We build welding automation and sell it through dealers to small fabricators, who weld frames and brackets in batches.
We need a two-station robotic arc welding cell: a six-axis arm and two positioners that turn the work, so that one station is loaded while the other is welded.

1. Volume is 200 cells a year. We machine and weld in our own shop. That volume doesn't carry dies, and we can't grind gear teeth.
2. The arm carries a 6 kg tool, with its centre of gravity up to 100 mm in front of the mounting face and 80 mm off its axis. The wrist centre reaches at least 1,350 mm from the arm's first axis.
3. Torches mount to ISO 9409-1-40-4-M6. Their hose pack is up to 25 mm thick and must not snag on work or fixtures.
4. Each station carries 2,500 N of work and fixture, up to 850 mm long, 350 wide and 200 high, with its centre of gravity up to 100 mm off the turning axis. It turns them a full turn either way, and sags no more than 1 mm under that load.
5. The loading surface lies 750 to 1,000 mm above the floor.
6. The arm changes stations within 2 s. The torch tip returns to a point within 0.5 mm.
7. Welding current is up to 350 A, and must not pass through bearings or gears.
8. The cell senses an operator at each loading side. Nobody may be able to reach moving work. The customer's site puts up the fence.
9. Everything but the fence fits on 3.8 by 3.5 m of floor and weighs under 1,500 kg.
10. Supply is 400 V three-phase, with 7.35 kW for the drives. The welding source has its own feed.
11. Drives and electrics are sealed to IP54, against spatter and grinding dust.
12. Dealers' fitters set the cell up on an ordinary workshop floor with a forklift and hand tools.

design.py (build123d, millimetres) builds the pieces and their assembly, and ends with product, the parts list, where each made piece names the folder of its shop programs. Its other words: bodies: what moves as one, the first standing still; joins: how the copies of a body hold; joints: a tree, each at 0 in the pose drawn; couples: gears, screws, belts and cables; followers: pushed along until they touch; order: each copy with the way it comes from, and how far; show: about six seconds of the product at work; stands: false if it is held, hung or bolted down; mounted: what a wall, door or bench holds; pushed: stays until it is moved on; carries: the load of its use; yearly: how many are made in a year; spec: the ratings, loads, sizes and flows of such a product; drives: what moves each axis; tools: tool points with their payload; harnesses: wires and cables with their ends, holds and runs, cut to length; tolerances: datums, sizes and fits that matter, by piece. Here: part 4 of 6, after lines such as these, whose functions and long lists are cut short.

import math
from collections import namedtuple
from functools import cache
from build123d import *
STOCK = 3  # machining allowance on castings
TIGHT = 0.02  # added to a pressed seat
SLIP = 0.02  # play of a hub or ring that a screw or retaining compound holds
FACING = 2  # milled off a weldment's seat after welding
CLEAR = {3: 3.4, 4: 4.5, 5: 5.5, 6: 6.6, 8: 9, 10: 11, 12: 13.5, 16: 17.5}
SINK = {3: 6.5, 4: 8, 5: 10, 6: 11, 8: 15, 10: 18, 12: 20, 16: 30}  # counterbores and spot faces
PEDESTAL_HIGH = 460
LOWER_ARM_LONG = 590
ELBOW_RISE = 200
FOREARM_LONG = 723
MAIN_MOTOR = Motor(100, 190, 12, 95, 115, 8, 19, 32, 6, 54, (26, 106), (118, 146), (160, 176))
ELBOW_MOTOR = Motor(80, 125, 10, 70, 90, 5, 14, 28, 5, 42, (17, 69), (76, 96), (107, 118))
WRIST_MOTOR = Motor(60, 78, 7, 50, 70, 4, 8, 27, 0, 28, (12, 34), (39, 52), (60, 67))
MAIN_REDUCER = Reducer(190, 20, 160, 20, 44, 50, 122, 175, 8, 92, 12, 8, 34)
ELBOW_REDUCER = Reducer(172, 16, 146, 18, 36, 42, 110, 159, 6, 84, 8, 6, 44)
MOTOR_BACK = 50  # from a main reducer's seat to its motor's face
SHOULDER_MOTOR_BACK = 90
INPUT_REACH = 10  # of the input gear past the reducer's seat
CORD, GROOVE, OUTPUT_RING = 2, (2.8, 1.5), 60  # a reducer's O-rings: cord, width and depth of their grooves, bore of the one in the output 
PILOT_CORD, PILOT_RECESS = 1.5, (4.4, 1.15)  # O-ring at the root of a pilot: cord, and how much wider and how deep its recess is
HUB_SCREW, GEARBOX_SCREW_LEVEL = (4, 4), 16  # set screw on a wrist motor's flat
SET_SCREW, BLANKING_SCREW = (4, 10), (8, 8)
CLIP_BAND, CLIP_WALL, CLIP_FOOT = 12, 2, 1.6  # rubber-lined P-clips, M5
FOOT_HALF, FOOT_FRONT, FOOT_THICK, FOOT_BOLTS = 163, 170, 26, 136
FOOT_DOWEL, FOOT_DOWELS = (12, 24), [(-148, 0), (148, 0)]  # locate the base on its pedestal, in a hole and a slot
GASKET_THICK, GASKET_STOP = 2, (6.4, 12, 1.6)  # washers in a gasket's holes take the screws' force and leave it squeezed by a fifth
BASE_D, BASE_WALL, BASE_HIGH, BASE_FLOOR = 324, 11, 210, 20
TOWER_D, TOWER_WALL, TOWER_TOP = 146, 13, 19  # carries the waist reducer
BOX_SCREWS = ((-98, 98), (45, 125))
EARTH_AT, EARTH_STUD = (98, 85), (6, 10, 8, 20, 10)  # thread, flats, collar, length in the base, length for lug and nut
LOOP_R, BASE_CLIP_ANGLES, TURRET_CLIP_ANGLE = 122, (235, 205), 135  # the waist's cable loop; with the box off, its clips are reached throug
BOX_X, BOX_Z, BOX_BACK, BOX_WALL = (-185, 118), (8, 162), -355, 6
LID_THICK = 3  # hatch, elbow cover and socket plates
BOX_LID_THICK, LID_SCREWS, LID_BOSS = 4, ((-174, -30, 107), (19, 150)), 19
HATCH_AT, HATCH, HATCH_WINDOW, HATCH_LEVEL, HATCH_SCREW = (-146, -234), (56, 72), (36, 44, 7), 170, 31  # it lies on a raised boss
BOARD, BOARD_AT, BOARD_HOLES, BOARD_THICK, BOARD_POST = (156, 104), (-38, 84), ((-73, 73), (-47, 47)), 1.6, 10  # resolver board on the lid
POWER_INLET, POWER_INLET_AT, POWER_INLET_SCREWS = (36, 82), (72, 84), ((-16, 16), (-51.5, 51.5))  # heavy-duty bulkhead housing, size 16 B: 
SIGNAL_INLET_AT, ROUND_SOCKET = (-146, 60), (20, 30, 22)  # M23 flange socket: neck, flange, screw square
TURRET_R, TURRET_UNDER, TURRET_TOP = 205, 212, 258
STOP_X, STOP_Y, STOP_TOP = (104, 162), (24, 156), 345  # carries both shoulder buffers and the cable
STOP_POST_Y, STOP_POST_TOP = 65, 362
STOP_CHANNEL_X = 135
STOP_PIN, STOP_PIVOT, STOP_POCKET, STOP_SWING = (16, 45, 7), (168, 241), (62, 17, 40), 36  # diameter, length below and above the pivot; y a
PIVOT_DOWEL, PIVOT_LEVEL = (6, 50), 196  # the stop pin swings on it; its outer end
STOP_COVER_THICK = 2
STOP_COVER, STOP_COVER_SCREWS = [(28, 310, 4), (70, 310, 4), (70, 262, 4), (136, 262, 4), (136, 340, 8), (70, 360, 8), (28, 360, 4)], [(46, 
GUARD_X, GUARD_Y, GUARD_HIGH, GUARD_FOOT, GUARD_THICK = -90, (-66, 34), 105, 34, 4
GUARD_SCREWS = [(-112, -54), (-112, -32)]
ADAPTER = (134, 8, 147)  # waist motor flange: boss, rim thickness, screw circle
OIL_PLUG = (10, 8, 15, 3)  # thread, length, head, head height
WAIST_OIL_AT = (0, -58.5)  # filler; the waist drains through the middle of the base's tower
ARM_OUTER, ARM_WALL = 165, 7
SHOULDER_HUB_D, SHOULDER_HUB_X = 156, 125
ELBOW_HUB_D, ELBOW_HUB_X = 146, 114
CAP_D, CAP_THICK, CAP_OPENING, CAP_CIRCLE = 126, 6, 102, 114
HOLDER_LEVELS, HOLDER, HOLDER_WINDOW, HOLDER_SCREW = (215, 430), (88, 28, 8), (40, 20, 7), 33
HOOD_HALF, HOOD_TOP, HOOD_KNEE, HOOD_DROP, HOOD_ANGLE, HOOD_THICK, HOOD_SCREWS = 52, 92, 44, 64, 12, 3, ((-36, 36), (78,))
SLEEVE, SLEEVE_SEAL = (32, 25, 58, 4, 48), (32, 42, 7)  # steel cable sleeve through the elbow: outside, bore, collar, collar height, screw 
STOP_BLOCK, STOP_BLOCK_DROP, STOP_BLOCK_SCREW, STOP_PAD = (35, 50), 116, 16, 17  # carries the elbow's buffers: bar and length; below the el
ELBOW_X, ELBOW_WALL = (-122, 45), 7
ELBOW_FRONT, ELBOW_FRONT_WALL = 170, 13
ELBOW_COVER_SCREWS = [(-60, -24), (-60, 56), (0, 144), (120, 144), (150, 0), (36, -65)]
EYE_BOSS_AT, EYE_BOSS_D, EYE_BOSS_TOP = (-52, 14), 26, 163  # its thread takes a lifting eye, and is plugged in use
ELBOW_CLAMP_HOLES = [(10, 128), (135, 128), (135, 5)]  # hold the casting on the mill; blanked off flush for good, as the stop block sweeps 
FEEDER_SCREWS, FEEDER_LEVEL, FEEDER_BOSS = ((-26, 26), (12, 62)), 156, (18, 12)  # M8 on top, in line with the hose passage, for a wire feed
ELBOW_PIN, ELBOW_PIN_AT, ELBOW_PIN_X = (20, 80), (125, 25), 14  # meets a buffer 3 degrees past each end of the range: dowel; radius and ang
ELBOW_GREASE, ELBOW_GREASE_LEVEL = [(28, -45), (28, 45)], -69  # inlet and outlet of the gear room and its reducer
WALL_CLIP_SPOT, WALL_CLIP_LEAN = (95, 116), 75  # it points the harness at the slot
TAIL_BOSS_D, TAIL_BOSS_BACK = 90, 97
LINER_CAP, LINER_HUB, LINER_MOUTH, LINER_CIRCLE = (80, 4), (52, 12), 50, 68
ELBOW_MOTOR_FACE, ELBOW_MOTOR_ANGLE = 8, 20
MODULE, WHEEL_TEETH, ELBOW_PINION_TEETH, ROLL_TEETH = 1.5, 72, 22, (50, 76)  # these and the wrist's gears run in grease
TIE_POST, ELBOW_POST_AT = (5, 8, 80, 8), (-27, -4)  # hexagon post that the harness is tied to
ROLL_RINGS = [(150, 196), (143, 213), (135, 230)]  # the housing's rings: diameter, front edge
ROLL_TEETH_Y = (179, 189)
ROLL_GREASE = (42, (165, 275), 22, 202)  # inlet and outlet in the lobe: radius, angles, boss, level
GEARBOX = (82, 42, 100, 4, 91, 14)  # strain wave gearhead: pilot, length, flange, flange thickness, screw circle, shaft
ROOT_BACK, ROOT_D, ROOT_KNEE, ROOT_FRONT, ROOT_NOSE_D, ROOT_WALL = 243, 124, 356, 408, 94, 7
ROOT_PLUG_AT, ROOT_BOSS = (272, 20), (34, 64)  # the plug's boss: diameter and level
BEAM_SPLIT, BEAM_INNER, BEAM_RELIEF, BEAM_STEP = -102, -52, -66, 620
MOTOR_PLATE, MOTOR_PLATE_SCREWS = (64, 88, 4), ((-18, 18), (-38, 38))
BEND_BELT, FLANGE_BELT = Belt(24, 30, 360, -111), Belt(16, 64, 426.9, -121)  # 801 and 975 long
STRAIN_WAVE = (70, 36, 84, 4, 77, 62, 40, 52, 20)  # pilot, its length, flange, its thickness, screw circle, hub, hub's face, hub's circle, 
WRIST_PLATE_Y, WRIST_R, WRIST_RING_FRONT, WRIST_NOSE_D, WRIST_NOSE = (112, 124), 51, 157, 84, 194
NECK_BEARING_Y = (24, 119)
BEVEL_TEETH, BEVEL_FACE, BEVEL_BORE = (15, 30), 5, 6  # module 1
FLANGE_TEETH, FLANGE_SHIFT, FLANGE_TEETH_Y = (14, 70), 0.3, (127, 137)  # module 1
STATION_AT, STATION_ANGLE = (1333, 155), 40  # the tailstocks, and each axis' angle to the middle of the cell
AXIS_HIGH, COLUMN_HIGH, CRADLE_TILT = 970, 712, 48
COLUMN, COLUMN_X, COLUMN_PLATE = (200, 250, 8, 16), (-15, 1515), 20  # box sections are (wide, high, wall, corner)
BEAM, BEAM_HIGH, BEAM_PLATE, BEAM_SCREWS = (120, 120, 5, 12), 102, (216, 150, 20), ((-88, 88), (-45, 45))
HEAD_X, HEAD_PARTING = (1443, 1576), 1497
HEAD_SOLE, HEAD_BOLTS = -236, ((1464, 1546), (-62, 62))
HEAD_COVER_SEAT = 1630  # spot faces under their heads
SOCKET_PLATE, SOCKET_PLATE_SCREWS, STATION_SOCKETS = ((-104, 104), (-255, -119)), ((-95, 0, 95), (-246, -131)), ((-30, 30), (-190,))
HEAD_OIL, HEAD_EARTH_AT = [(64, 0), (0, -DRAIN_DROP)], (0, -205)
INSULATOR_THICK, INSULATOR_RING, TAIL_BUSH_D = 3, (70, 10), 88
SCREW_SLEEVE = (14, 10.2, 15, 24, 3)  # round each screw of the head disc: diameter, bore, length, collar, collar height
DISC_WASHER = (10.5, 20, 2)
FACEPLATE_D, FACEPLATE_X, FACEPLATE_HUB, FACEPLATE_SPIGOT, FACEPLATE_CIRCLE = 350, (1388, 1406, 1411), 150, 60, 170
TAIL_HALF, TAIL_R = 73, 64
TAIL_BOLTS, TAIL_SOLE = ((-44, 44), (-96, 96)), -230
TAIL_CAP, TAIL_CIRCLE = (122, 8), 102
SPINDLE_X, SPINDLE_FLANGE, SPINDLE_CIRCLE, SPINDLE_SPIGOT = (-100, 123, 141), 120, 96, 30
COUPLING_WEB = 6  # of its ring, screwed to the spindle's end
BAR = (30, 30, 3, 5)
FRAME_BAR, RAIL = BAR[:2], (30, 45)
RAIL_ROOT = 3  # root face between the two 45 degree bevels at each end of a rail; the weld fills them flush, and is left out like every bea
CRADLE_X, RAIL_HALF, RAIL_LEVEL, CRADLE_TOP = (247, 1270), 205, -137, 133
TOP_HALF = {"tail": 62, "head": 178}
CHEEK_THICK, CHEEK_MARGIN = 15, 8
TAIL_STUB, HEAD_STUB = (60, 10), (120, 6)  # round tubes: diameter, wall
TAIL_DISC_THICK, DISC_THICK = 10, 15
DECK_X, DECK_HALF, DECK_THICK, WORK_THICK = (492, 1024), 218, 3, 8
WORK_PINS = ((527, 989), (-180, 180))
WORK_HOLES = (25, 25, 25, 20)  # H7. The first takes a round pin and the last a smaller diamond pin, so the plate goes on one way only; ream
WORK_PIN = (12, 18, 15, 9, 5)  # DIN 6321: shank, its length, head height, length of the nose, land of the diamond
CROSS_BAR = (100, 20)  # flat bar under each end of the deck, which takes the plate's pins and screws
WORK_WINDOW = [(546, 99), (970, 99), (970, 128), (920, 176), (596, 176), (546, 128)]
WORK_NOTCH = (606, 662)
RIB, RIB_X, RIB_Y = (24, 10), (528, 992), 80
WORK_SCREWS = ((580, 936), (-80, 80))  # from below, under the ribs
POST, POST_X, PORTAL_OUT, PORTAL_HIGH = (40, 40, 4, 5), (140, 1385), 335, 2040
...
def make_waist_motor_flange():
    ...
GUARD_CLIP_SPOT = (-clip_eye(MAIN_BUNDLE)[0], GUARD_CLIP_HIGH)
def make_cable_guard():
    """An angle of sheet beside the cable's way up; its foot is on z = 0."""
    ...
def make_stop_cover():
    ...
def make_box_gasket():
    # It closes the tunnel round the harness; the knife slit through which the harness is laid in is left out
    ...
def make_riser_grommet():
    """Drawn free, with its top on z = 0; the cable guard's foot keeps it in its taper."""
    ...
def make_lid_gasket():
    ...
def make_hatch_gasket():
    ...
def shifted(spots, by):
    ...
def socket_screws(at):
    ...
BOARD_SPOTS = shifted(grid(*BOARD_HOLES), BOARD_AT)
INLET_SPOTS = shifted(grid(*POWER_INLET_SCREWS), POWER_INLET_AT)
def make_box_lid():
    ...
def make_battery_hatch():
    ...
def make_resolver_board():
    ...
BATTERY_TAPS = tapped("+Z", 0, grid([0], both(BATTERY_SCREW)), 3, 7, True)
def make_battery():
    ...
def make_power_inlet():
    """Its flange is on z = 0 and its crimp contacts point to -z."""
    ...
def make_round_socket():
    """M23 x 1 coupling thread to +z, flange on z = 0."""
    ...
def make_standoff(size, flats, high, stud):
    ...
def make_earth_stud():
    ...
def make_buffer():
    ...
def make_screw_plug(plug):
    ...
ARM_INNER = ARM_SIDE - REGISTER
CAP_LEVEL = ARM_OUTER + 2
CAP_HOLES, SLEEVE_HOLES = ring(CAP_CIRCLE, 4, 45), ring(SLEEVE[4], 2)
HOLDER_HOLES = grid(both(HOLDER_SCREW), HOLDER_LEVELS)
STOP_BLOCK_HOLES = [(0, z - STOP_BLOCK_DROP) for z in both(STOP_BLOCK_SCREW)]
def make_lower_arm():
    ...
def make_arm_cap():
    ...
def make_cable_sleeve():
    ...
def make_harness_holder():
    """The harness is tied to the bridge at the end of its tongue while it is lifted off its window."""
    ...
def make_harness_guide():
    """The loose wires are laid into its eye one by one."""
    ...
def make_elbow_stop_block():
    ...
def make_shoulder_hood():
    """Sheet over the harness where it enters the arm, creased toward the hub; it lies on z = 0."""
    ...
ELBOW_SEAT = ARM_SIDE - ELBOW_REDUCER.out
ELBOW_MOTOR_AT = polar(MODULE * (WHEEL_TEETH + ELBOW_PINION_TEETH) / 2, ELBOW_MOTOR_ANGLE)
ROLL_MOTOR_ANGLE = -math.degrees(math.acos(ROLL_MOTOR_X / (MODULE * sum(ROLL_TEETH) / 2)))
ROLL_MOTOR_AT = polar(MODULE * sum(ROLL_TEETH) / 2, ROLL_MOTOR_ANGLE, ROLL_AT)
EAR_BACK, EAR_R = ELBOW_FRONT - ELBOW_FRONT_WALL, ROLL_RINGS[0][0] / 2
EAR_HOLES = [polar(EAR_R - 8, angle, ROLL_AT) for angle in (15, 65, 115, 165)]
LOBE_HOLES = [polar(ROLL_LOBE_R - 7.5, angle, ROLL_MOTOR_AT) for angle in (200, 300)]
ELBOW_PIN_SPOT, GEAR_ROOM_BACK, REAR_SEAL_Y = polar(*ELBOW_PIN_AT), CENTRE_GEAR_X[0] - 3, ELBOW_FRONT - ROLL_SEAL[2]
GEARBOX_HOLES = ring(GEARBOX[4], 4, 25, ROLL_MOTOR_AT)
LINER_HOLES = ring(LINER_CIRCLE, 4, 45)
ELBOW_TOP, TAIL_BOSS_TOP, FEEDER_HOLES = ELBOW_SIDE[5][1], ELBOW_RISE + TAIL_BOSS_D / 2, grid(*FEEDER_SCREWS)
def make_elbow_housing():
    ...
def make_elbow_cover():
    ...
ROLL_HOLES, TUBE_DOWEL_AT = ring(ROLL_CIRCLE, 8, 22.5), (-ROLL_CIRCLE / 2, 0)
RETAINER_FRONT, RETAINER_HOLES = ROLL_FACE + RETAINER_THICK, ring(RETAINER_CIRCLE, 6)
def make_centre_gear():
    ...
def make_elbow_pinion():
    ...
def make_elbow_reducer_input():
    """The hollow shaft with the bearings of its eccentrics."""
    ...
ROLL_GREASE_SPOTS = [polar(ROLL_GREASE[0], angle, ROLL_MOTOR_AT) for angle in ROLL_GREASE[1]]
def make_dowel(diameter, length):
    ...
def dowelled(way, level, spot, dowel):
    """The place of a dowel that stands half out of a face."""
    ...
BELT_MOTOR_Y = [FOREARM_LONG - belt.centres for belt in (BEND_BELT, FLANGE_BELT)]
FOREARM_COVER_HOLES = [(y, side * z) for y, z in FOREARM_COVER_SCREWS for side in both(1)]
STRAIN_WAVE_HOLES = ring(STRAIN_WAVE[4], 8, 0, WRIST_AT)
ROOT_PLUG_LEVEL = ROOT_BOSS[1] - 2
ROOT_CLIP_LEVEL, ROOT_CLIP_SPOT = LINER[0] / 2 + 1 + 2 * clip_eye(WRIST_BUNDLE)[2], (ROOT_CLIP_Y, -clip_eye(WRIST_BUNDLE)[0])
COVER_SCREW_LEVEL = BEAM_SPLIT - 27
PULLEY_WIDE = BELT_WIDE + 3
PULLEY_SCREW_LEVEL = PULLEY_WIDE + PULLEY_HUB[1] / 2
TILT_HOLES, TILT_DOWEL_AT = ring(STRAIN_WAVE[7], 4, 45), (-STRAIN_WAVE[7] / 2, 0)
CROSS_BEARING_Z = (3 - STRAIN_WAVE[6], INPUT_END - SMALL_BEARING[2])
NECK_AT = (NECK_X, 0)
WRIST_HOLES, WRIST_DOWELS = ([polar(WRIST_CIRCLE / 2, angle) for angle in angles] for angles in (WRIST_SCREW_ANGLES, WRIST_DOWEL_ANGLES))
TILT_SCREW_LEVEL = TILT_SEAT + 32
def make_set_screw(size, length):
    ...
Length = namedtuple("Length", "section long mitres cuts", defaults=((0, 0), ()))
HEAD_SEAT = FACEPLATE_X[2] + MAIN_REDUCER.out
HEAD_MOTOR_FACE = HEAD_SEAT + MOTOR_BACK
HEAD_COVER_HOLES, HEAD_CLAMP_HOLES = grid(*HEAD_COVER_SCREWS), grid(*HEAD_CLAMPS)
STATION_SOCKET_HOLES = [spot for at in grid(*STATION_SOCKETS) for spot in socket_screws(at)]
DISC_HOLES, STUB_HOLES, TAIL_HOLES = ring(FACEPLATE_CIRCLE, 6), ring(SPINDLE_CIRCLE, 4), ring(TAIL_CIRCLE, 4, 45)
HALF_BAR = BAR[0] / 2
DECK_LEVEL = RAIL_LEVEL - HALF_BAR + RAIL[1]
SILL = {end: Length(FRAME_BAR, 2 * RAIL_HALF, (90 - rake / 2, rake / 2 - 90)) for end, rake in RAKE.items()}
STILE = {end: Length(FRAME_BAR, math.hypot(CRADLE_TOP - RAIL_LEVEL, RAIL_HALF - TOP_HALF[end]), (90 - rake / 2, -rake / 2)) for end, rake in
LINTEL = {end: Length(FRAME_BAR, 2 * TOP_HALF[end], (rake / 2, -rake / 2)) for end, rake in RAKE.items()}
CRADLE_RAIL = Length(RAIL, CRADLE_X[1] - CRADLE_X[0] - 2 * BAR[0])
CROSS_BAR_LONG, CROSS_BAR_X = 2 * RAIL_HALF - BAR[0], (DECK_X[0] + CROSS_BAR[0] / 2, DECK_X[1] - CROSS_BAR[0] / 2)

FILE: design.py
CROSS_BAR_HOLES = drilled("+Y", CROSS_BAR[1] / 2, grid([WORK_SCREWS[0][0] - CROSS_BAR_X[0]], WORK_SCREWS[1]), CLEAR[8], CROSS_BAR[1])
CROSS_BAR_SEAT = reamed("+Y", CROSS_BAR[1] / 2, [(WORK_PINS[0][0] - CROSS_BAR_X[0], WORK_PINS[1][1])], WORK_PIN[0], CROSS_BAR[1], True)
PIN_SPOTS = grid(*WORK_PINS)[::3]
HEAD_DISC_THICK, HEAD_DISC_FACE = DISC_THICK - FACING, FACEPLATE_X[0] - INSULATOR_THICK
TAIL_STUB_X, HEAD_STUB_X = (SPINDLE_X[2] + TAIL_DISC_THICK, CRADLE_X[0] - CHEEK_THICK), (CRADLE_X[1] + CHEEK_THICK, HEAD_DISC_FACE - HEAD_DISC_THICK)
WORK_CUTS = tapped("+Z", WORK_THICK, grid(*WORK_SCREWS), 8, WORK_THICK, True)
WORK_SEATS = [cut for spot, size in zip(grid(*WORK_PINS), WORK_HOLES) for cut in reamed("+Z", WORK_THICK, [spot], size, WORK_THICK, True)]


@cache
def make_tail_sill():
    return tube(*SILL["tail"])


@cache
def make_tail_stile():
    return tube(*STILE["tail"])


@cache
def make_tail_lintel():
    return tube(*LINTEL["tail"])


@cache
def make_head_sill():
    return tube(*SILL["head"])


@cache
def make_head_stile():
    return tube(*STILE["head"])


@cache
def make_head_lintel():
    return tube(*LINTEL["head"])


@cache
def make_cradle_rail():
    with BuildPart() as part:
        add(tube(*CRADLE_RAIL))
        chamfer(part.edges().filter_by(Axis.Y), (RAIL[0] - RAIL_ROOT) / 2)
    return part.part


@cache
def make_cross_bar():
    with BuildPart() as part:
        Box(*CROSS_BAR, CROSS_BAR_LONG)
        machine(CROSS_BAR_HOLES + CROSS_BAR_SEAT)
    return part.part


def cheek(end):
    with BuildSketch() as sheet:
        add(outline(mirrored([(RAIL_HALF, RAIL_LEVEL), (TOP_HALF[end], CRADLE_TOP)])))
        offset(amount=CHEEK_MARGIN)
    return plate(sheet.sketch, CHEEK_THICK)


@cache
def make_tail_cheek():
    return cheek("tail")


@cache
def make_head_cheek():
    return cheek("head")


@cache
def make_tail_stub():
    return sleeve(TAIL_STUB[0], TAIL_STUB[0] - 2 * TAIL_STUB[1], *TAIL_STUB_X)


@cache
def make_head_stub():
    return sleeve(HEAD_STUB[0], HEAD_STUB[0] - 2 * HEAD_STUB[1], *HEAD_STUB_X)


# Both discs are faced, bored and drilled in line once the cradle is welded; +z points away from the cradle
TAIL_DISC_CUTS = faced("+Z", TAIL_DISC_THICK) + bored("+Z", TAIL_DISC_THICK, (0, 0), SPINDLE_SPIGOT, TAIL_DISC_THICK + 0.5) + drilled("+Z", TAIL_DISC_THICK, STUB_HOLES, CLEAR[8], TAIL_DISC_THICK)
HEAD_DISC_CUTS = (faced("+Z", HEAD_DISC_THICK) + bored("+Z", HEAD_DISC_THICK, (0, 0), INSULATOR_RING[0], HEAD_DISC_THICK + 0.5)
                  + drilled("+Z", HEAD_DISC_THICK, DISC_HOLES, SCREW_SLEEVE[0] + 0.5, HEAD_DISC_THICK))


def tail_disc(cuts=()):
    return plate(discs(SPINDLE_FLANGE), TAIL_DISC_THICK + FACING, [(SPINDLE_SPIGOT - 2 * STOCK, [(0, 0)])], cuts)


def head_disc(cuts=()):
    return plate(discs(FACEPLATE_D), DISC_THICK, [(INSULATOR_RING[0] - 2 * STOCK, [(0, 0)])], cuts)


@cache
def make_tail_disc():
    return tail_disc(TAIL_DISC_CUTS)


@cache
def make_head_disc():
    return head_disc(HEAD_DISC_CUTS)


@cache
def make_cradle_deck():
    return plate(oblong((DECK_X[0] + 5, DECK_X[1] - 5), both(DECK_HALF - 5), 2), DECK_THICK, [(CLEAR[8] + 1, grid(*WORK_SCREWS)), (WORK_PIN[0] + 2, PIN_SPOTS)])


@cache
def make_tooling_plate():
    with BuildSketch() as sheet:
        add(oblong(DECK_X, both(DECK_HALF), 2))
        for side in both(1):
            add(outline([(x, side * y, 4) for x, y in WORK_WINDOW]), mode=Mode.SUBTRACT)
        add(oblong(WORK_NOTCH, (WORK_WINDOW[2][1], DECK_HALF)), mode=Mode.SUBTRACT)
    return plate(sheet.sketch, WORK_THICK, cuts=WORK_CUTS + WORK_SEATS)


@cache
def make_rib():
    with BuildPart() as part:
        block(both(RIB[0] / 2), both(RIB[1] / 2), RIB_X)
    return part.part


@cache
def make_locating_pin(diameter, diamond=False):
    """Its head is g6, with a nose of 15 degrees; a diamond pin bears along y only."""
    (shank, long, high, nose, land), r = WORK_PIN, (diameter - SLIP) / 2
    with BuildPart() as part:
        spun([(0, 0), (r, 0), (r, high - nose), (r - nose * math.tan(math.radians(15)), high), (0, high)])
        if diamond:
            slab("Z", 0, high, outline(mirrored([(land / 2, -r), (0.7 * r, 0), (land / 2, r)])), mode=Mode.INTERSECT)
        turned([(shank + TIGHT, -long, 1)])
    return part.part


# ======== Portals

HALF_POST = POST[0] / 2
POST_LONG = PORTAL_HIGH - PORTAL_FOOT[1] - POST[2]
CURTAIN_SCREWS = [(0, CURTAIN_Z[0] + 15), (0, CURTAIN_Z[1] - 15)]
POST_CUTS = (tapped("+X", HALF_POST, shifted(CURTAIN_SCREWS, (0, -PORTAL_FOOT[1])), 4, POST[2], True)
             + milled("+X", HALF_POST, [(0, CURTAIN_LEAD - CURTAIN_SLOT_DROP - PORTAL_FOOT[1])], PLUG_SLOT, POST[2] + 0.5))
SHELF_ARM_AT = (POST_X[0] - HALF_POST - HALF_BAR, SHELF_LEVEL - HALF_BAR)
HEAD_POST = Length(POST, POST_LONG, cuts=POST_CUTS)
TAIL_POST = Length(POST, POST_LONG, cuts=POST_CUTS + drilled("-X", -HALF_POST, [(0, SHELF_ARM_AT[1] - PORTAL_FOOT[1])], LEAD_HOLE, POST[2]))
PORTAL_BEAM = Length(POST, POST_X[1] - POST_X[0] - POST[0])
BOX_FIXINGS = [(BUTTON_BOX_AT[0] + x, 0) for x in (-30, 60)]
SHELF_CUTS = drilled("+Z", SHELF_THICK, BOX_FIXINGS, CLEAR[5], SHELF_THICK)
BUTTON_BOX_TAPS = tapped("-Z", 0, shifted(BOX_FIXINGS, (-BUTTON_BOX_AT[0], 0)), 5, 14, True)


def shelf_arm(side):
    """The lead comes down from the box through its top and leaves for the post through its side."""
    return Length(BAR, SHELF_ARM[1] - SHELF_ARM[0], cuts=drilled("+X", HALF_BAR, [(0, -SHELF_ARM[0])], LEAD_HOLE, BAR[2])
                  + milled("+Y" if side > 0 else "-Y", side * HALF_BAR, [(0, BUTTON_BOX_AT[1] - ARM_SLOT_SHIFT - SHELF_ARM[0])], PLUG_SLOT, BAR[2] + 0.5))


@cache
def make_head_post():
    return tube(*HEAD_POST)


@cache
def make_tail_post():
    return tube(*TAIL_POST)


@cache
def make_portal_beam():
    return tube(*PORTAL_BEAM)


def make_left_shelf_arm():
    return tube(*shelf_arm(-1))


def make_right_shelf_arm():
    return tube(*shelf_arm(1))


@cache
def make_shelf():
    with BuildSketch() as sheet:
        add(oblong((SHELF_ARM_AT[0] - HALF_BAR, BUTTON_BOX_AT[0] + BUTTON_BOX[0] / 2), both(BUTTON_BOX[1] / 2), 4))
        with Locations((SHELF_ARM_AT[0], 0)):
            RectangleRounded(*PLUG_SLOT, mode=Mode.SUBTRACT)
    return plate(sheet.sketch, SHELF_THICK, cuts=SHELF_CUTS)


@cache
def make_portal_foot():
    return plate(oblong(both(PORTAL_FOOT[0] / 2), both(PORTAL_FOOT[0] / 2), 3), PORTAL_FOOT[1], [(10, grid([0], both(PORTAL_ANCHOR))), (26, [(0, 0)])])


@cache
def make_post_cap():
    return plate(oblong(both(HALF_POST - 1), both(HALF_POST - 1), POST[3]), POST[2])


@cache
def make_gusset():
    return plate(outline([(6, 0), (GUSSET[0], 0), (GUSSET[0], 6), (6, GUSSET[0]), (0, GUSSET[0]), (0, 6)]), GUSSET[1])


@cache
def make_light_curtain():
    """Its back is on x = 0 and its window looks along +x."""
    with BuildPart() as part:
        slab("Z", *CURTAIN_Z, oblong((0, CURTAIN), both(CURTAIN / 2), 3))
        block((CURTAIN - 1, CURTAIN), both(8), (CURTAIN_Z[0] + 30, CURTAIN_Z[1] - 30), Mode.SUBTRACT)
        machine(drilled("+X", CURTAIN, CURTAIN_SCREWS, CLEAR[4], CURTAIN) + sunk("+X", 15, CURTAIN_SCREWS, SINK[4], CURTAIN - 15))
    return part.part


@cache
def make_button_box():
    long, wide, high = BUTTON_BOX
    with BuildPart() as part:
        slab("Z", 0, high, oblong(both(long / 2), both(wide / 2), 5), edge=2)
        rod("Z", high, high + 6, 30, grid((-BUTTON_PITCH, 0, BUTTON_PITCH), [0]))
        rod("Z", high, high + 12, 23, grid((-BUTTON_PITCH, 0, BUTTON_PITCH), [0]))
        slab("Z", high + 12, high + 24, discs(40, [(BUTTON_PITCH, 0)]), edge=6)
        machine(BUTTON_BOX_TAPS)
    return part.part


# ======== Pedestal, duct and stand

PEDESTAL_ANCHORS = grid(both(PEDESTAL_ANCHOR), both(PEDESTAL_ANCHOR))
PEDESTAL_FOOT_CUTS = drilled("+Z", PEDESTAL_PLATE[1], PEDESTAL_ANCHORS, 20, PEDESTAL_PLATE[1])
PEDESTAL_TOP = PEDESTAL_PLATE[1] - FACING
PEDESTAL_CUTS = faced("+Z", PEDESTAL_TOP) + tapped("+Z", PEDESTAL_TOP, FOOT_HOLES, 16, PEDESTAL_TOP, True) + reamed("+Z", PEDESTAL_TOP, FOOT_DOWELS, FOOT_DOWEL[0], FOOT_DOWEL[1] / 2)
PEDESTAL_TUBE = Length(PEDESTAL, PEDESTAL_HIGH - PEDESTAL_PLATE[1] - PEDESTAL_TOP, cuts=milled("+Y", PEDESTAL[1] / 2, [(0, HAND_HOLE[1])], HAND_HOLE[0], PEDESTAL[2] + 1))
LONG_DUCT = Length(DUCT, DUCT_Y[1] - DUCT_Y[0], (0, 45))
SHORT_DUCT = Length(DUCT, DUCT_X[1] - DUCT_X[0], (0, 45))
STAND_RAIL = Length(BAR, STAND_X[1] - STAND_X[0] + BAR[0])
STAND_TIE = Length(BAR, STAND_Y[1] - STAND_Y[0] - BAR[0])
BEARER_CUTS = drilled("+Y", HALF_BAR, [(0, y - STAND_Y[0] - HALF_BAR) for y in SKID_SCREWS], 10, BAR[0])
STAND_LEG = Length(BAR, STAND_Z[1] - STAND_Z[0] - BAR[0])
LONG_STRETCHER = Length(BAR, STAND_MIDDLE - STAND_X[0] - BAR[0])
SHORT_STRETCHER = Length(BAR, STAND_X[1] - STAND_MIDDLE - BAR[0])
STAND_PAD_CUTS = tapped("+Z", STAND_PAD[2], [(STAND_FOOT_OUT, 0)], LEVELLING_FOOT[0], STAND_PAD[2], True)


def pedestal_plate(cuts=()):
    return plate(oblong(both(PEDESTAL_PLATE[0] / 2), both(PEDESTAL_PLATE[0] / 2), 14), PEDESTAL_PLATE[1], [(120, [(0, 0)])], cuts)


def make_pedestal_foot():
    return pedestal_plate(PEDESTAL_FOOT_CUTS)


def make_pedestal_top():
    return pedestal_plate(PEDESTAL_CUTS)


def make_pedestal_tube():
    return tube(*PEDESTAL_TUBE)


def make_long_duct():
    return tube(*LONG_DUCT)


def make_short_duct():
    return tube(*SHORT_DUCT)


@cache
def make_stand_rail():
    return tube(*STAND_RAIL)


@cache
def make_stand_tie():
    return tube(*STAND_TIE)


@cache
def make_stand_bearer():
    return tube(FRAME_BAR, STAND_TIE.long, cuts=BEARER_CUTS)


@cache
def make_stand_leg():
    return tube(*STAND_LEG)


def make_long_stretcher():
    return tube(*LONG_STRETCHER)


@cache
def make_short_stretcher():
    return tube(*SHORT_STRETCHER)


@cache
def make_stand_pad():
    return plate(oblong((STAND_PAD_OUT - STAND_PAD[0], STAND_PAD_OUT), both(STAND_PAD[1] / 2), 4), STAND_PAD[2], cuts=STAND_PAD_CUTS)


def make_stand_deck():
    return plate(oblong((STAND_MIDDLE, STAND_X[1] + HALF_BAR - 4), (STAND_Y[0] - HALF_BAR + 4, STAND_Y[1] + HALF_BAR - 2), 3), STAND_DECK, [(CLEAR[6], grid(*WELDER_SCREWS))])


@cache
def make_levelling_foot():
    thread, base, thick, high = LEVELLING_FOOT
    with BuildPart() as part:
        spun([(0, 0), (base / 2, 0), (base / 2, thick / 2), (thread, thick), (thread / 2, thick), (thread / 2, high), (0, high)])
        with BuildSketch(Plane.XY.offset(thick)):
            RegularPolygon(0.75 * thread, 6, major_radius=False)
        extrude(amount=8)
    return part.part


# ======== Controller and welding source, as sold: outsides only

SKID_TAPS = tapped("-Z", STAND_Z[1], grid([0], SKID_SCREWS), 8, 14, True)
WELDER_TAPS = tapped("-Z", STAND_Z[1] + STAND_DECK, grid(*WELDER_SCREWS), 6, 12, True)


def make_controller_cabinet():
    """With the fan housing and its two covers behind it."""
    (left, right), (front, back, rear), (low, top) = CABINET_X, CABINET_Y, CABINET_Z
    with BuildPart() as part:
        block(CABINET_X, (front, back - 20), CABINET_Z)
        block((left + 3, right - 3), (back - 20, rear - 3), (low, top - 3))
        for level, edge in zip((top, low), FAN_COVER_EDGES):
            slab("X", left, right, outline([(back, level), *edge, (rear, level)]))
        for side, out in zip(CABINET_X, both(1)):
            slab("X", side, side + 3 * out, discs(9, CABINET_SCREWS), edge=2)
            rod("X", side, side + 1.5 * out, 5, CABINET_RIVETS)
            for level in CABINET_SEAMS:
                slab("X", side, side - out * CABINET_SEAM[1], oblong((front, back - 20), (level, level + CABINET_SEAM[0])), mode=Mode.SUBTRACT)
    return part.part


def make_controller_door():
    """With its hinges, and the plinth cover below it."""
    front, top = CABINET_Y[0], CABINET_Z[1]
    with BuildPart() as part:
        slab("X", DOOR_LEFT, CABINET_X[1] - 6, outline([(front, PLINTH[-1][1] + 4), (DOOR_FRONT, PLINTH[-1][1] + 4), (DOOR_FRONT, top - 18), (front, top)]))
        slab("X", *CABINET_X, outline(PLINTH))
        block((DOOR_LEFT + 4, CABINET_X[1] - 10), (DOOR_FRONT + 6, front), (PLINTH[-1][1], PLINTH[-1][1] + 4))
        for z in HINGES:
            rod("Z", z - HINGE[1] / 2, z + HINGE[1] / 2, HINGE[0], [(CABINET_X[1] - 2, (front + DOOR_FRONT) / 2)])
    return part.part


def make_controller_panel():
    with BuildPart() as part:
        slab("Y", CABINET_Y[0], DOOR_FRONT + 4, oblong((CABINET_X[0], DOOR_LEFT - 2), (PLINTH[-1][1], CABINET_Z[1])), edge=4)
        for x, z, diameter, high in PANEL_BUTTONS["black"]:
            slab("Y", DOOR_FRONT + 4, DOOR_FRONT + 4 - high, discs(diameter, [(x, z)]), edge=3)
    return part.part


@cache
def make_panel_button(diameter, high):
    with BuildPart() as part:
        rod("Z", 0, high / 2, 0.7 * diameter)
        slab("Z", high / 2, high, discs(diameter), edge=high / 4)
    return part.part


def make_controller_handle():
    with BuildPart() as part:
        slab("Y", DOOR_FRONT, DOOR_FRONT - 10, oblong(*HANDLE, 8), edge=3)
        slab("Y", DOOR_FRONT, DOOR_FRONT - 20, oblong((HANDLE[0][0] + 10, HANDLE[0][1] - 10), (HANDLE[1][0] + 15, HANDLE[1][1] - 15), 6), edge=4)
    return part.part


@cache
def make_controller_rail():
    with BuildPart() as part:
        slab("X", *both(20), outline(TOP_RAIL))
        rod("X", *both(20), 16, [(TOP_RAIL[1][0] + 25, CABINET_Z[1] + 17), (TOP_RAIL[2][0] - 15, CABINET_Z[1] + 17)], Mode.SUBTRACT)
    return part.part


@cache
def make_controller_skid():
    with BuildPart() as part:
        block(both(22), (CABINET_Y[0], CABINET_Y[2]), (STAND_Z[1], CABINET_Z[0]))
        machine(SKID_TAPS + milled("+X", 22, grid(FORK_SLOTS, [(STAND_Z[1] + CABINET_Z[0]) / 2]), FORK_SLOT, 44))
    return part.part


WELDER_SLOPE = (Pos(sum(WELDER_X) / 2, *[(a + b) / 2 for a, b in zip(*WELDER_SIDE[3:])])
                * Rot(math.degrees(math.atan2(WELDER_SIDE[3][1] - WELDER_SIDE[4][1], WELDER_SIDE[3][0] - WELDER_SIDE[4][0])), 0, 0))


def make_welding_source():
    with BuildPart() as part:
        slab("X", *WELDER_X, outline(WELDER_SIDE))
        machine(WELDER_TAPS)
    return part.part


def make_welding_source_panel():
    return plate(oblong(both(WELDER_PANEL[0] / 2), both(WELDER_PANEL[1] / 2), 12), WELDER_PANEL[2])


# ======== Where things sit

ARM = Pos(0, 0, PEDESTAL_HIGH)
SHOULDER = ARM * Pos(0, *SHOULDER_AT)
ELBOW = SHOULDER * Pos(0, 0, LOWER_ARM_LONG)
ROLL = ELBOW * Pos(0, 0, ELBOW_RISE)
WRIST = ROLL * Pos(0, FOREARM_LONG, 0)
SIDES = (1, -1)  # which way each station's y points to its operator
STATIONS = [Pos(-side * STATION_AT[0], STATION_AT[1]) * Rot(0, 0, 90 - side * STATION_ANGLE) for side in SIDES]
AXES = [station * Pos(0, 0, AXIS_HIGH) for station in STATIONS]
CRADLES = [axis * Rot(CRADLE_TILT, 0, 0) for axis in AXES]
PORTALS = [station * Pos(0, side * PORTAL_OUT) for station, side in zip(STATIONS, SIDES)]
COLUMNS = [station * seat("+Z", 0, (x, 0), turn) for station in STATIONS for x, turn in zip(COLUMN_X, (0, 180))]
POSTS = [portal * seat("+Z", 0, (x, 0), turn) for portal in PORTALS for x, turn in zip(POST_X, (0, 180))]
SHELVES = [portal * Pos(0, side * BUTTON_BOX_AT[1], SHELF_LEVEL) for portal, side in zip(PORTALS, SIDES)]
STAND_CORNERS = [seat("+Z", 0, (x, y + inward * STAND_FOOT_IN), turn) for x, turn in zip(STAND_X, (180, 0)) for y, inward in zip(STAND_Y, SIDES)]
LID = ARM * seat("-Y", BOX_BACK)
EARTH_PLACES = [ARM * seat("-Y", BOX_INSIDE, EARTH_AT)] + [axis * seat("+X", HEAD_MOTOR_FACE, HEAD_EARTH_AT) for axis in AXES]
BOARD_PLACE = ARM * seat("+Y", BOX_BACK + BOARD_POST, BOARD_AT)
HATCH_PLACE = ARM * Pos(*HATCH_AT, HATCH_LEVEL)


def meshing(angle, teeth, mate):
    """The turn of a gear that meshes with an unturned one, from which it lies at that angle."""
    return angle + 180 + (180 + angle * teeth) / mate


ELBOW_PINION_TURN = meshing(ELBOW_MOTOR_ANGLE, WHEEL_TEETH, ELBOW_PINION_TEETH)
ROLL_PINION_TURN = meshing(ROLL_MOTOR_ANGLE, *ROLL_TEETH[::-1])
NECK_TURN = meshing(180, *FLANGE_TEETH[::-1])
CROSS_TURN = (180 + (180 - NECK_TURN) * BEVEL_TEETH[1]) / BEVEL_TEETH[0]

# Waist, shoulder and the two stations
MAIN_CASES = [ARM * seat("-Z", TURRET_UNDER), SHOULDER * seat("+X", SHOULDER_SEAT)] + [axis * seat("-X", HEAD_SEAT) for axis in AXES]
MAIN_OUTPUTS = MAIN_CASES[:2] + [cradle * seat("-X", HEAD_SEAT) for cradle in CRADLES]
MAIN_MOTORS = [ARM * seat("-Z", TURRET_UNDER + MOTOR_BACK, turn=180), SHOULDER * seat("+X", SHOULDER_MOTOR_FACE, turn=-90)] + [axis * seat("-X", HEAD_MOTOR_FACE, turn=-90) for axis in AXES]
ELBOW_CASE, ELBOW_DRIVE = ELBOW * seat("+X", ELBOW_SEAT), ELBOW * seat("+X", ELBOW_MOTOR_FACE, ELBOW_MOTOR_AT, 90)
# Roll, bend and flange
WRIST_MOTORS = [ELBOW * seat("+Y", ELBOW_FRONT - GEARBOX[1], ROLL_MOTOR_AT)] + [ROLL * seat("-X", BEAM_SPLIT, (y, 0)) for y in BELT_MOTOR_Y]
WRIST_ROTORS = [WRIST_MOTORS[0] * Rot(0, 0, 180)] + WRIST_MOTORS[1:]
MOTOR_PULLEYS = [ROLL * seat("-X", BEND_BELT.plane, (BELT_MOTOR_Y[0], 0)), ROLL * seat("+X", FLANGE_BELT.plane - PULLEY_WIDE, (BELT_MOTOR_Y[1], 0))]
HUBS = [WRIST_ROTORS[0] * Pos(0, 0, GEARBOX_SCREW_LEVEL)] + [place * Pos(0, 0, PULLEY_SCREW_LEVEL) for place in MOTOR_PULLEYS]
BEND_CASE = WRIST * seat("-X", BEAM_SPLIT)
LINER_CAPS = [ROLL * seat("-Y", TAIL_BOSS_BACK, turn=-90), ROLL * seat("+Y", ROOT_FRONT)]
ELBOW_STOP = ELBOW * Pos(ARM_INNER - STOP_BLOCK[0] / 2, 0, -STOP_BLOCK_DROP)
DISC_SCREWS = [cradle * seat("-X", HEAD_STUB_X[1], spot) for cradle in CRADLES for spot in DISC_HOLES]
PIN_LINE = math.degrees(math.atan2(PIN_SPOTS[1][1] - PIN_SPOTS[0][1], PIN_SPOTS[1][0] - PIN_SPOTS[0][0]))
SMALL_BEARINGS = [BEND_CASE * Pos(0, 0, z) for z in CROSS_BEARING_Z] + [WRIST * seat("+Y", y, NECK_AT) for y in NECK_BEARING_Y]
MAIN_CLIPS = ([ARM * seat("+Z", BASE_FLOOR - 2, spot, angle) for spot, angle in zip(BASE_CLIP_SPOTS, BASE_CLIP_ANGLES)]
              + [ARM * seat("-Z", TURRET_UNDER, TURRET_CLIP_SPOT, TURRET_CLIP_ANGLE + 180), ARM * Pos(0, 0, TURRET_TOP) * seat("-X", GUARD_X - GUARD_THICK, GUARD_CLIP_SPOT)])
STOP_CLIP = ARM * seat("+X", STOP_CHANNEL_X, STOP_CLIP_SPOT, STOP_CLIP_LEAN)
WALL_CLIP = ELBOW * seat("-X", ELBOW_X[1] - ELBOW_WALL, WALL_CLIP_SPOT, WALL_CLIP_LEAN - 90)
ROOT_CLIP = ROLL * seat("-X", ROOT_CLIP_LEVEL, ROOT_CLIP_SPOT, 90)

def rotor_bearings(motor, places):
    return [place * Pos(0, 0, -depth) * make_motor_bearing(motor) for place in places for depth in motor_bearings(motor)[2]]


def stacked(places, levels):
    return [place * Pos(0, 0, z) for place in places for z in levels]


def frame_bars(end, *spans):
    """Places of an end frame's bars in both cradles, each from one corner toward the next, its own x pointing inward."""
    x = CRADLE_X[0] + HALF_BAR if end == "tail" else CRADLE_X[1] - HALF_BAR
    corners = [Vector(x, y, z) for y, z in mirrored([(RAIL_HALF, RAIL_LEVEL), (TOP_HALF[end], CRADLE_TOP)])]
    places = []
    for start, stop in spans:
        along, inward = (corners[stop] - corners[start]).normalized(), Vector(x, 0, 0) - corners[start]
        places.append(Location(Plane(corners[start], x_dir=inward - along * inward.dot(along), z_dir=along)))
    return [cradle * place for cradle in CRADLES for place in places]


Screws = namedtuple("Screws", "size length places")


def screw_set(size, length, frames, way, level, spots):
    return Screws(size, length, [frame * seat(way, level, spot) for frame in frames for spot in spots])


# ISO 4762 screws by what they fasten; a set with several frames has one share for each. Those of the reducers and the stops are class 12.9, the rest 8.8.
# All go in with medium thread lock, which also seals the through holes; only those in battery and button boxes go in dry
SCREWS = {
    "foot": screw_set(16, 40, [ARM], "+Z", FOOT_THICK - 2, FOOT_HOLES),
    "main case": screw_set(8, 35, MAIN_CASES, "+Z", MAIN_REDUCER.thick, case_holes(MAIN_REDUCER)),
    "main motor": screw_set(8, 25, MAIN_MOTORS, "-Z", -MAIN_MOTOR.flange, motor_holes(MAIN_MOTOR)),
    "input gear": screw_set(6, 40, MAIN_MOTORS[:1] + MAIN_MOTORS[2:], "+Z", MOTOR_BACK + INPUT_REACH, [(0, 0)]),
    "shoulder input gear": screw_set(6, 80, MAIN_MOTORS[1:2], "+Z", SHOULDER_MOTOR_BACK + INPUT_REACH, [(0, 0)]),
    "waist output": screw_set(12, 35, [ARM], "-Z", WAIST_FACE - TOWER_TOP + 1, output_holes(MAIN_REDUCER)),
    "waist flange": screw_set(5, 12, [ARM], "-Z", ADAPTER_LEVEL + 5, ADAPTER_HOLES),
    "clip": screw_set(5, 10, MAIN_CLIPS[:3] + [STOP_CLIP], "+Z", CLIP_FOOT, [(0, 0)]),
    "guard clip": screw_set(5, 12, MAIN_CLIPS[3:], "+Z", CLIP_FOOT, [(0, 0)]),
    "wall clip": screw_set(5, 8, [WALL_CLIP], "+Z", CLIP_FOOT, [(0, 0)]),
    "root clip": screw_set(5, 10, [ROOT_CLIP], "+Z", CLIP_FOOT, [(0, 0)]),
    "guard": screw_set(5, 12, [ARM], "+Z", TURRET_TOP + GUARD_THICK, GUARD_SCREWS),
    "stop cover": screw_set(5, 10, [ARM], "+X", STOP_X[1], STOP_COVER_SCREWS),
    "box": screw_set(6, 20, [ARM], "-Y", BOX_INSIDE, grid(*BOX_SCREWS)),
    "lid": screw_set(5, 16, [LID], "+Z", BOX_LID_THICK, grid(*LID_SCREWS)),
    "board": screw_set(3, 6, [BOARD_PLACE], "+Z", BOARD_THICK, grid(*BOARD_HOLES)),
    "power inlet": screw_set(4, 8, [LID], "+Z", BOX_LID_THICK + 4, INLET_SPOTS),
    "signal inlet": screw_set(3, 6, [LID], "+Z", BOX_LID_THICK + 3, socket_screws(SIGNAL_INLET_AT)),
    "hatch": screw_set(4, 10, [ARM], "+Z", HATCH_LEVEL + LID_THICK, HATCH_HOLES),
    "battery": screw_set(3, 8, [HATCH_PLACE], "+Z", LID_THICK, BATTERY_TAPS[0].spots),
    "shoulder output": screw_set(12, 30, [SHOULDER], "+X", SHOULDER_HUB_X - 13, output_holes(MAIN_REDUCER)),
    "hood": screw_set(5, 10, [SHOULDER], "+X", ARM_OUTER + HOOD_THICK, grid(*HOOD_SCREWS)),
    "holder": screw_set(5, 16, [SHOULDER], "+X", ARM_OUTER + HOLDER[2], HOLDER_HOLES),
    "stop block": screw_set(10, 50, [ELBOW], "-X", ARM_INNER - STOP_BLOCK[0], STOP_BLOCK_HOLES),
    "arm cap": screw_set(4, 10, [ELBOW], "+X", CAP_LEVEL + CAP_THICK - 3, CAP_HOLES),
    "elbow output": screw_set(8, 25, [ELBOW], "+X", ELBOW_HUB_X, output_holes(ELBOW_REDUCER)),
    "sleeve": screw_set(4, 10, [ELBOW], "+X", ELBOW_HUB_X + SLEEVE[3], SLEEVE_HOLES),
    "elbow case": screw_set(6, 30, [ELBOW_CASE], "+Z", ELBOW_REDUCER.thick, case_holes(ELBOW_REDUCER)),
    "elbow motor": screw_set(5, 20, [ELBOW_DRIVE], "-Z", -ELBOW_MOTOR.flange, motor_holes(ELBOW_MOTOR)),
    "elbow cover": screw_set(5, 12, [ELBOW], "-X", ELBOW_X[0] - LID_THICK, ELBOW_COVER_SCREWS),
    "gearbox": screw_set(4, 12, [ELBOW], "+Y", ELBOW_FRONT + GEARBOX[3], GEARBOX_HOLES),
    "wrist motor": screw_set(4, 12, WRIST_MOTORS, "-Z", -WRIST_MOTOR.flange, motor_holes(WRIST_MOTOR)),
    "ear": screw_set(6, 25, [ELBOW], "-Y", EAR_BACK, EAR_HOLES),
    "lobe": screw_set(6, 35, [ELBOW], "+Y", ROLL_RINGS[0][1] - 2, LOBE_HOLES),
    "retainer": screw_set(5, 16, [ROLL], "+Y", RETAINER_FRONT - 5, RETAINER_HOLES),
    "roll tube": screw_set(5, 80, [ROLL], "-Y", ROLL_TEETH_Y[0], ROLL_HOLES),
    "liner cap": screw_set(4, 10, LINER_CAPS, "+Z", LINER_CAP[1], LINER_HOLES),
    "motor plate": screw_set(4, 12, WRIST_MOTORS[1:], "+Z", MOTOR_PLATE[2], grid(*MOTOR_PLATE_SCREWS)),
    "bend case": screw_set(3, 10, [ROLL], "-X", BEAM_SPLIT - STRAIN_WAVE[3], STRAIN_WAVE_HOLES),
    "forearm cover": screw_set(4, 35, [ROLL], "-X", COVER_SCREW_LEVEL, FOREARM_COVER_HOLES),
    "tilt body": screw_set(5, 40, [WRIST], "+X", TILT_SCREW_LEVEL, TILT_HOLES),
    "flange housing": screw_set(4, 20, [WRIST], "-Y", WRIST_PLATE_Y[0] + 1, WRIST_HOLES),
    "tie beam": screw_set(8, 30, COLUMNS, "+X", COLUMN[0] / 2 + BEAM_PLATE[2], shifted(grid(*BEAM_SCREWS), (0, BEAM_HIGH))),
    "headstock": screw_set(12, 40, AXES, "+Z", HEAD_SOLE, grid(*HEAD_BOLTS)),
    "tailstock": screw_set(12, 45, AXES, "+Z", TAIL_SOLE, grid(*TAIL_BOLTS)),
    "head cover": screw_set(6, 70, AXES, "+X", HEAD_COVER_SEAT, HEAD_COVER_HOLES),
    "socket plate": screw_set(5, 12, AXES, "+X", HEAD_X[1] + LID_THICK, grid(*SOCKET_PLATE_SCREWS)),
    "station socket": screw_set(3, 6, AXES, "+X", HEAD_X[1] + LID_THICK + 3, STATION_SOCKET_HOLES),
    "faceplate": screw_set(12, 30, CRADLES, "-X", FACEPLATE_X[0] + 12.5, output_holes(MAIN_REDUCER)),
    "head disc": screw_set(10, 35, DISC_SCREWS, "+Z", SCREW_SLEEVE[4] + DISC_WASHER[2], [(0, 0)]),
    "tail disc": screw_set(8, 25, CRADLES, "+X", TAIL_STUB_X[0], STUB_HOLES),
    "bearing cap": screw_set(6, 20, AXES, "+X", TAIL_HALF + TAIL_CAP[1], TAIL_HOLES),
    "coupling ring": screw_set(8, 20, CRADLES, "-X", SPINDLE_X[0] - COUPLING_WEB, [(0, 0)]),
    "tooling plate": screw_set(8, 30, CRADLES, "-Z", DECK_LEVEL - CROSS_BAR[1], grid(*WORK_SCREWS)),
    "curtain": screw_set(4, 20, POSTS, "+X", HALF_POST + 15, CURTAIN_SCREWS),
    "button box": screw_set(5, 20, SHELVES, "-Z", 0, BOX_FIXINGS),
    "skid": screw_set(8, 40, [Pos()], "-Z", STAND_Z[1] - BAR[0], grid(STAND_BEARERS, SKID_SCREWS)),
    "welding source": screw_set(6, 12, [Pos()], "-Z", STAND_Z[1], grid(*WELDER_SCREWS)),
}


def screw_places(size, length):
    return [place for fixing in SCREWS.values() if fixing[:2] == (size, length) for place in fixing.places]


if __name__ == "__main__":
    assembly = Compound(children=[
        Pos() * make_pedestal_foot(),  # Pedestal foot-1
        Pos(0, 0, PEDESTAL_PLATE[1]) * make_pedestal_tube(),  # Pedestal tube-1
        Pos(0, 0, PEDESTAL_HIGH - PEDESTAL_TOP) * make_pedestal_top(),  # Pedestal top-1
        *[ARM * dowelled("+Z", 0, spot, FOOT_DOWEL) * make_dowel(*FOOT_DOWEL) for spot in FOOT_DOWELS],  # Foot dowel
        ARM * make_base(),  # Base-1
        ARM * seat("-Y", NECK_FACE) * make_box_gasket(),  # Box gasket-1
        ARM * make_connector_box(),  # Connector box-1
        *[ARM * seat("-Y", NECK_FACE, spot) * make_washer(*GASKET_STOP) for spot in NECK_HOLES],  # Gasket stop
        *[ARM * seat("-Y", BOX_RIM, spot) * make_washer(*GASKET_STOP) for spot in grid(*LID_SCREWS)],  # Gasket stop
        *[place * make_earth_stud() for place in EARTH_PLACES],  # Earth stud
        *[place * Pos(0, 0, EARTH_STUD[2]) * make_nut(*EARTH_STUD[:2], 5.2) for place in EARTH_PLACES],  # Earth nut
        ARM * seat("-Y", BOX_RIM) * make_lid_gasket(),  # Lid gasket-1
        LID * make_box_lid(),  # Box lid-1
        LID * Pos(*POWER_INLET_AT, BOX_LID_THICK) * make_power_inlet(),  # Power socket-1
        LID * Pos(*SIGNAL_INLET_AT, BOX_LID_THICK) * make_round_socket(),  # Signal socket-1
        *[ARM * seat("+Y", BOX_BACK, spot) * make_standoff(3, 5.5, BOARD_POST, BOX_LID_THICK) for spot in BOARD_SPOTS],  # Board standoff
        BOARD_PLACE * make_resolver_board(),  # Resolver board-1
        HATCH_PLACE * Pos(0, 0, -GASKET_STOP[2]) * make_hatch_gasket(),  # Hatch gasket-1
        HATCH_PLACE * make_battery_hatch(),  # Battery hatch-1
        HATCH_PLACE * make_battery(),  # Backup battery-1
        ARM * make_turret(),  # Turret-1
        ARM * Pos(0, 0, ADAPTER_LEVEL) * make_waist_motor_flange(),  # Waist motor flange-1
        ARM * Pos(-LOOP_R, 0, TURRET_TOP) * make_riser_grommet(),  # Riser grommet-1
        ARM * Pos(0, 0, TURRET_TOP) * make_cable_guard(),  # Cable guard-1
        ARM * Pos(0, 0, TURRET_TOP) * seat("+X", GUARD_X, GUARD_CLIP_SPOT) * make_nut(5, 8, 4.7),  # Guard nut-1
        ARM * seat("+X", STOP_X[1] - STOP_COVER_THICK) * make_stop_cover(),  # Stop cover-1
        ARM * seat("+Z", STOP_POST_TOP, REAR_BUFFER_AT) * make_buffer(),  # Buffer-1
        ARM * FRONT_BUFFER * make_buffer(),  # Buffer-2
        *[ELBOW_STOP * seat(way, sign(way) * STOP_BLOCK[0] / 2) * make_buffer() for way in ("+Y", "-Y")],  # Buffer
        ELBOW_STOP * make_elbow_stop_block(),  # Elbow stop block-1
        ELBOW * seat("+X", ELBOW_PIN_X, ELBOW_PIN_SPOT) * make_dowel(ELBOW_PIN[0] + TIGHT, ELBOW_PIN[1]),  # Elbow stop pin-1
        ARM * Pos(0, *STOP_PIVOT) * make_waist_stop_pin(),  # Waist stop pin-1
        ARM * seat("-Y", PIVOT_LEVEL, PIVOT_AT) * make_pivot_dowel(),  # Pivot dowel-1
        ARM * seat("+Y", SHOULDER_OIL_LEVEL, SHOULDER_OIL_AT) * make_screw_plug(OIL_PLUG),  # Screw plug-1
        ELBOW * seat("+Z", EYE_BOSS_TOP, EYE_BOSS_AT) * make_screw_plug(OIL_PLUG),  # Screw plug-2
        ROLL * seat("+X", ROOT_PLUG_LEVEL, ROOT_PLUG_AT) * make_screw_plug(OIL_PLUG),  # Screw plug-3
        ARM * Pos(*WAIST_OIL_AT, ADAPTER_LEVEL + ADAPTER_HIGH) * make_screw_plug(OIL_PLUG),  # Screw plug-4
        *[axis * seat("+X", HEAD_MOTOR_FACE, spot) * make_screw_plug(OIL_PLUG) for axis in AXES for spot in HEAD_OIL],  # Screw plug
        ARM * seat("-Z", WAIST_DRAIN_LEVEL) * make_screw_plug(OIL_PLUG),  # Screw plug-9
        ARM * seat("-X", SHOULDER_DRAIN_LEVEL, SHOULDER_DRAIN_AT) * make_screw_plug(OIL_PLUG),  # Screw plug-10
        *[ELBOW * seat("-Y", ELBOW_GREASE_LEVEL, spot) * make_screw_plug(OIL_PLUG) for spot in ELBOW_GREASE],  # Screw plug
        *[ELBOW * seat("+Y", ROLL_GREASE[3], spot) * make_screw_plug(OIL_PLUG) for spot in ROLL_GREASE_SPOTS],  # Screw plug
        *[place * Pos(0, 0, -MAIN_REDUCER.back / 2) * make_o_ring(case_ring(MAIN_REDUCER), CORD) for place in MAIN_CASES],  # Main case O-ring
        ELBOW_CASE * Pos(0, 0, -ELBOW_REDUCER.back / 2) * make_o_ring(case_ring(ELBOW_REDUCER), CORD),  # Elbow case O-ring-1
        *[place * Pos(0, 0, MAIN_REDUCER.out - GROOVE[1] / 2) * make_o_ring(OUTPUT_RING, CORD) for place in MAIN_OUTPUTS],  # Output O-ring
        ELBOW_CASE * Pos(0, 0, ELBOW_REDUCER.out - GROOVE[1] / 2) * make_o_ring(OUTPUT_RING, CORD),  # Output O-ring-5
        *[place * Pos(0, 0, PILOT_RECESS[1] / 2) * make_o_ring(MAIN_MOTOR.pilot, PILOT_CORD) for place in MAIN_MOTORS],  # Motor O-ring
        ARM * Pos(0, 0, ADAPTER_LEVEL + ADAPTER[1] + PILOT_RECESS[1] / 2) * make_o_ring(ADAPTER[0], PILOT_CORD),  # Waist flange O-ring-1
        ELBOW_DRIVE * Pos(0, 0, PILOT_RECESS[1] / 2) * make_o_ring(ELBOW_MOTOR.pilot, PILOT_CORD),  # Elbow motor O-ring-1
        ELBOW * seat("+X", ELBOW_HUB_X - PILOT_RECESS[1] / 2) * make_o_ring(SLEEVE[0], PILOT_CORD),  # Sleeve O-ring-1
        *[place * make_clip(MAIN_BUNDLE) for place in MAIN_CLIPS],  # Large cable clip
        STOP_CLIP * make_clip(ARM_BUNDLE),  # Medium cable clip-1
        *[place * make_clip(WRIST_BUNDLE) for place in (WALL_CLIP, ROOT_CLIP)],  # Small cable clip
        *[place * make_reducer_case(MAIN_REDUCER) for place in MAIN_CASES],  # Main reducer case
        *[place * make_reducer_bearing(MAIN_REDUCER) for place in stacked(MAIN_CASES, reducer_stack(MAIN_REDUCER)[0])],  # Main reducer bearing
        *[place * make_reducer_carrier(MAIN_REDUCER) for place in MAIN_OUTPUTS],  # Main reducer carrier
        *[place * make_cycloid_disc(MAIN_REDUCER) for place in stacked(MAIN_OUTPUTS, reducer_stack(MAIN_REDUCER)[1])],  # Main reducer disc
        *[MAIN_MOTORS[k] * make_input_gear(MOTOR_BACK) for k in (0, 2, 3)],  # Main reducer input
        MAIN_MOTORS[1] * make_input_gear(SHOULDER_MOTOR_BACK),  # Shoulder reducer input-1
        *[place * make_motor_case(MAIN_MOTOR) for place in MAIN_MOTORS],  # Main motor case
        *[place * make_motor_stator(MAIN_MOTOR) for place in MAIN_MOTORS],  # Main motor stator
        *[place * make_motor_rotor(MAIN_MOTOR) for place in MAIN_MOTORS],  # Main motor rotor
        *[place * make_motor_brake(MAIN_MOTOR) for place in MAIN_MOTORS],  # Main motor brake
        *[place * make_motor_resolver(MAIN_MOTOR) for place in MAIN_MOTORS],  # Main motor resolver
        *rotor_bearings(MAIN_MOTOR, MAIN_MOTORS),  # Main motor bearing
        SHOULDER * make_lower_arm(),  # Lower arm-1
        SHOULDER * seat("+X", ARM_OUTER) * make_shoulder_hood(),  # Shoulder hood-1
        SHOULDER * seat("+X", ARM_OUTER, (0, HOLDER_LEVELS[0])) * make_harness_holder(),  # Harness holder-1
        SHOULDER * seat("+X", ARM_OUTER, (0, HOLDER_LEVELS[1])) * make_harness_guide(),  # Harness guide-1
        ELBOW * seat("+X", CAP_LEVEL) * make_arm_cap(),  # Arm cap-1
        ELBOW * seat("+X", ELBOW_HUB_X) * make_cable_sleeve(),  # Cable sleeve-1
        ELBOW * seat("-X", GEAR_ROOM_BACK) * make_shaft_seal(SLEEVE_SEAL),  # Sleeve seal-1
        ELBOW * make_elbow_housing(),  # Elbow housing-1
        *[ELBOW * seat("+X", ELBOW_X[1], spot) * make_set_screw(*BLANKING_SCREW) for spot in ELBOW_CLAMP_HOLES],  # Blanking screw
        *[ELBOW * seat("+Z", FEEDER_LEVEL, spot) * make_set_screw(*BLANKING_SCREW) for spot in FEEDER_HOLES],  # Blanking screw
        ELBOW * seat("+X", ELBOW_X[0] - LID_THICK) * make_elbow_cover(),  # Elbow cover-1
        ELBOW * seat("-X", ELBOW_MOTOR_FACE - STOCK, ELBOW_POST_AT) * make_standoff(*TIE_POST),  # Tie post-1
        ELBOW_CASE * make_reducer_case(ELBOW_REDUCER),  # Elbow reducer case-1
        *[place * make_reducer_bearing(ELBOW_REDUCER) for place in stacked([ELBOW_CASE], reducer_stack(ELBOW_REDUCER)[0])],  # Elbow reducer bearing
        ELBOW_CASE * make_reducer_carrier(ELBOW_REDUCER),  # Elbow reducer carrier-1
        *[place * make_cycloid_disc(ELBOW_REDUCER) for place in stacked([ELBOW_CASE], reducer_stack(ELBOW_REDUCER)[1])],  # Elbow reducer disc
        ELBOW_CASE * make_elbow_reducer_input(),  # Elbow reducer input-1
        ELBOW * seat("+X", 0) * make_centre_gear(),  # Centre gear-1
        ELBOW * seat("+X", 0, ELBOW_MOTOR_AT, ELBOW_PINION_TURN) * make_elbow_pinion(),  # Elbow pinion-1
        ELBOW_DRIVE * make_motor_case(ELBOW_MOTOR),  # Elbow motor case-1
        ELBOW_DRIVE * make_motor_stator(ELBOW_MOTOR),  # Elbow motor stator-1
        ELBOW * seat("+X", ELBOW_MOTOR_FACE, ELBOW_MOTOR_AT, ELBOW_PINION_TURN) * make_motor_rotor(ELBOW_MOTOR),  # Elbow motor rotor-1
        ELBOW_DRIVE * make_motor_brake(ELBOW_MOTOR),  # Elbow motor brake-1
        ELBOW_DRIVE * make_motor_resolver(ELBOW_MOTOR),  # Elbow motor resolver-1
        *rotor_bearings(ELBOW_MOTOR, [ELBOW_DRIVE]),  # Elbow motor bearing
        *[place * make_motor_case(WRIST_MOTOR) for place in WRIST_MOTORS],  # Wrist motor case
